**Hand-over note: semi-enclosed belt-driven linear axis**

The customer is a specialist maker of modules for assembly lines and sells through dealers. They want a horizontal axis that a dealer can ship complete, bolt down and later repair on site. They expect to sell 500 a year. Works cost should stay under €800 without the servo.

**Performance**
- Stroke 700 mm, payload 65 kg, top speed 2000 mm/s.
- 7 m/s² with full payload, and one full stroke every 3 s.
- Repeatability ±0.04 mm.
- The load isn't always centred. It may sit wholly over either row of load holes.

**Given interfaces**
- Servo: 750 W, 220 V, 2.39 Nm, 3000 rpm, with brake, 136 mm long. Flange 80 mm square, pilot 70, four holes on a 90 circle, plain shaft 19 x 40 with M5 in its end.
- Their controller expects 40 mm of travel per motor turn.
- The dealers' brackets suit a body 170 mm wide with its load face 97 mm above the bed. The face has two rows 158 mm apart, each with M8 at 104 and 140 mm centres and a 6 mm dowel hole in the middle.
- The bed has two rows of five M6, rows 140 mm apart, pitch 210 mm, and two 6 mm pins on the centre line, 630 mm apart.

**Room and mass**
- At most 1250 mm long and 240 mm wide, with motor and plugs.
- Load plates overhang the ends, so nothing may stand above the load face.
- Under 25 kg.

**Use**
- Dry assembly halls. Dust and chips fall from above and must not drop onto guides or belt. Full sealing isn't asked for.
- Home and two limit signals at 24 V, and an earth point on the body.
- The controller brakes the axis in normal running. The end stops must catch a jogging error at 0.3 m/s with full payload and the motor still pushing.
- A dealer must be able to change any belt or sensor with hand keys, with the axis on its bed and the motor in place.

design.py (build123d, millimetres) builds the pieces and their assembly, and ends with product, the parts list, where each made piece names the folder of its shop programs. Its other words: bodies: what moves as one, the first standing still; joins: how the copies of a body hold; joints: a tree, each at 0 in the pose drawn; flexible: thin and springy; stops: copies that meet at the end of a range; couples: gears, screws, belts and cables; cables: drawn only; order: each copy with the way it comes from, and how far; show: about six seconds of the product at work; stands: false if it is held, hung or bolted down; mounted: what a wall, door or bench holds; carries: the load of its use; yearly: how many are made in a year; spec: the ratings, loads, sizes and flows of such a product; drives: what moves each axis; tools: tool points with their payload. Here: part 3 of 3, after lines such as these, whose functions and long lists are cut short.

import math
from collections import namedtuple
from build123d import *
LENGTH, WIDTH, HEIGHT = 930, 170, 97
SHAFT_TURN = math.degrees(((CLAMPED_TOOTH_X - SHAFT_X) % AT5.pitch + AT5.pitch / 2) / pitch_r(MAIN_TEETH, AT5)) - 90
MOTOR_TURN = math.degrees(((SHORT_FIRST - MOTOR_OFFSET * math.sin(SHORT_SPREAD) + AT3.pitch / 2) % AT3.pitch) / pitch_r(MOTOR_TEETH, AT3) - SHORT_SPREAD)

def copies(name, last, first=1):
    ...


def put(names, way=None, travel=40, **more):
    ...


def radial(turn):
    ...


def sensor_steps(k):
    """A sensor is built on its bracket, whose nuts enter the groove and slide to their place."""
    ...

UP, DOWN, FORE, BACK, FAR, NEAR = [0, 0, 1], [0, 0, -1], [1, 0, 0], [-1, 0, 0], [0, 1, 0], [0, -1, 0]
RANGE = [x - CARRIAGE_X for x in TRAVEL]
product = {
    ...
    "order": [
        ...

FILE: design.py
        {"group": "drive end", "steps": [
            put("Pulley housing-1"), put(copies("Dowel", 6, 5), BACK), put(copies("Dowel", 8, 7), NEAR),
            put("@main pulley", UP, 70), put("@shaft", NEAR, 80), put("Motor plate-1", NEAR, 50), put(copies("Plate screw", 4), NEAR),
            put("Pulley spacer-1", FAR), put(["Floating bearing inner-1", "Floating bearing outer-1"], FAR), put("End washer-2", FAR), put("Shaft screw-2", FAR),
            put("Bearing cap-1", FAR), put(copies("Cap screw", 4), FAR),
            put("Drive end block-1", BACK), put(copies("Housing screw", 4), BACK), put(copies("Buffer", 4, 3), BACK)]},
        put("@drive end", FORE, 60), put([*copies("Lower end screw", 4, 3), *copies("Upper end screw", 4, 3)], FORE),
        {"group": "carriage", "steps": [put("Carriage-1"), put(copies("Clamp dowel", 2), UP), put("Belt clamp-1", UP), put(copies("Clamp screw", 2), DOWN)]},
        put("@carriage", UP, 60), put(copies("Block screw", 16), UP),
        # With the idler slid in, each end of the belt is laid into the clamp and closed by its own pad; then the jacks tension it
        put("Main belt-1", in_place="threaded"),
        put("Clamp pad-1", UP), put(copies("Pad screw", 4), UP), put("Clamp pad-2", UP), put(copies("Pad screw", 8, 5), UP),
        {"group": "idler end", "steps": [put("Idler end block-1"), put(copies("Buffer", 2), FORE)]},
        put("@idler end", BACK, 60), put([*copies("Lower end screw", 2), *copies("Upper end screw", 2)], BACK),
        {"group": "collar", "steps": [put("Clamp collar-1"), put("Collar screw-1", radial(MOTOR_TURN + 90))]},
        {"group": "motor pulley", "steps": [put("Motor pulley-1"), put("Motor flange-1", FAR), put("@collar", FAR)]},
        {"group": "motor", "steps": [put(["Servo motor-1", "Servo rotor-1"]), put("@motor pulley", NEAR, 50)]},
        put("Nut plate-1", NEAR), put("Motor jack screw-1", FORE), put("@motor", FAR, 60), put(copies("Motor screw", 4), FAR),
        put("Shaft sleeve-1", NEAR), put("Large pulley key-1", radial(SHAFT_TURN), 20), put("Large pulley-1", NEAR), put("End washer-1", NEAR), put("Shaft screw-1", NEAR),
        # With the motor slid in, the endless belt slides over the open ends of both pulleys; then the jack screw tensions it
        put("Short belt-1", NEAR), put("End flange-1", NEAR), put("End flange screw-1", NEAR),
        *[step for k in (0, 2, 1) for step in sensor_steps(k)],
        put("Flag-1", UP), put(copies("Flag screw", 2), FAR), put(copies("Lead clip", 3), FAR), put("Lead clamp-1", FAR), put("Lead clamp screw-1", FAR),
        put("Earth washer-1", FAR), put("Earth lug-1", FAR), put("Earth screw-1", FAR),
        put("Lid-1", UP), put(copies("Lid screw", 4), UP),
        {"group": "cover", "steps": [put("Cover shell-1"), put("Cover front-1", BACK), put("Cover rear-1", FORE), put("Cover tongue-1", FAR)]},
        put("@cover", NEAR, 70), put(copies("Cover screw", 2), FORE), put("Top plate-1", UP), put(copies("Top plate screw", 4), UP),
        put([*copies("Sensor plug", 3), "Encoder plug-1", "Power plug-1"], FAR), put("Earth lug-2", FAR),
    ],
    "show": [{"move": {"travel": RANGE[1] - 5}, "seconds": 1.2}, {"move": {"travel": RANGE[0] + 5}, "seconds": 1.8},
             {"move": {"travel": -130}, "seconds": 0.9}, {"move": {"travel": 170}, "seconds": 1.1}, {"move": {"travel": 0}, "seconds": 1}],
    "carries": [{"on": ["Carriage-1"], "newtons": 640}],
    # The side slots are open, and a finger can reach the belt and the carriage's path: the machine that it is built into must fence it.
    "stands": False,
    "mounted": ["Base-1"],
    "spec": {"size": [1100, None, HEIGHT], "grams": 22000, "volts": 220, "watts": 750},
}
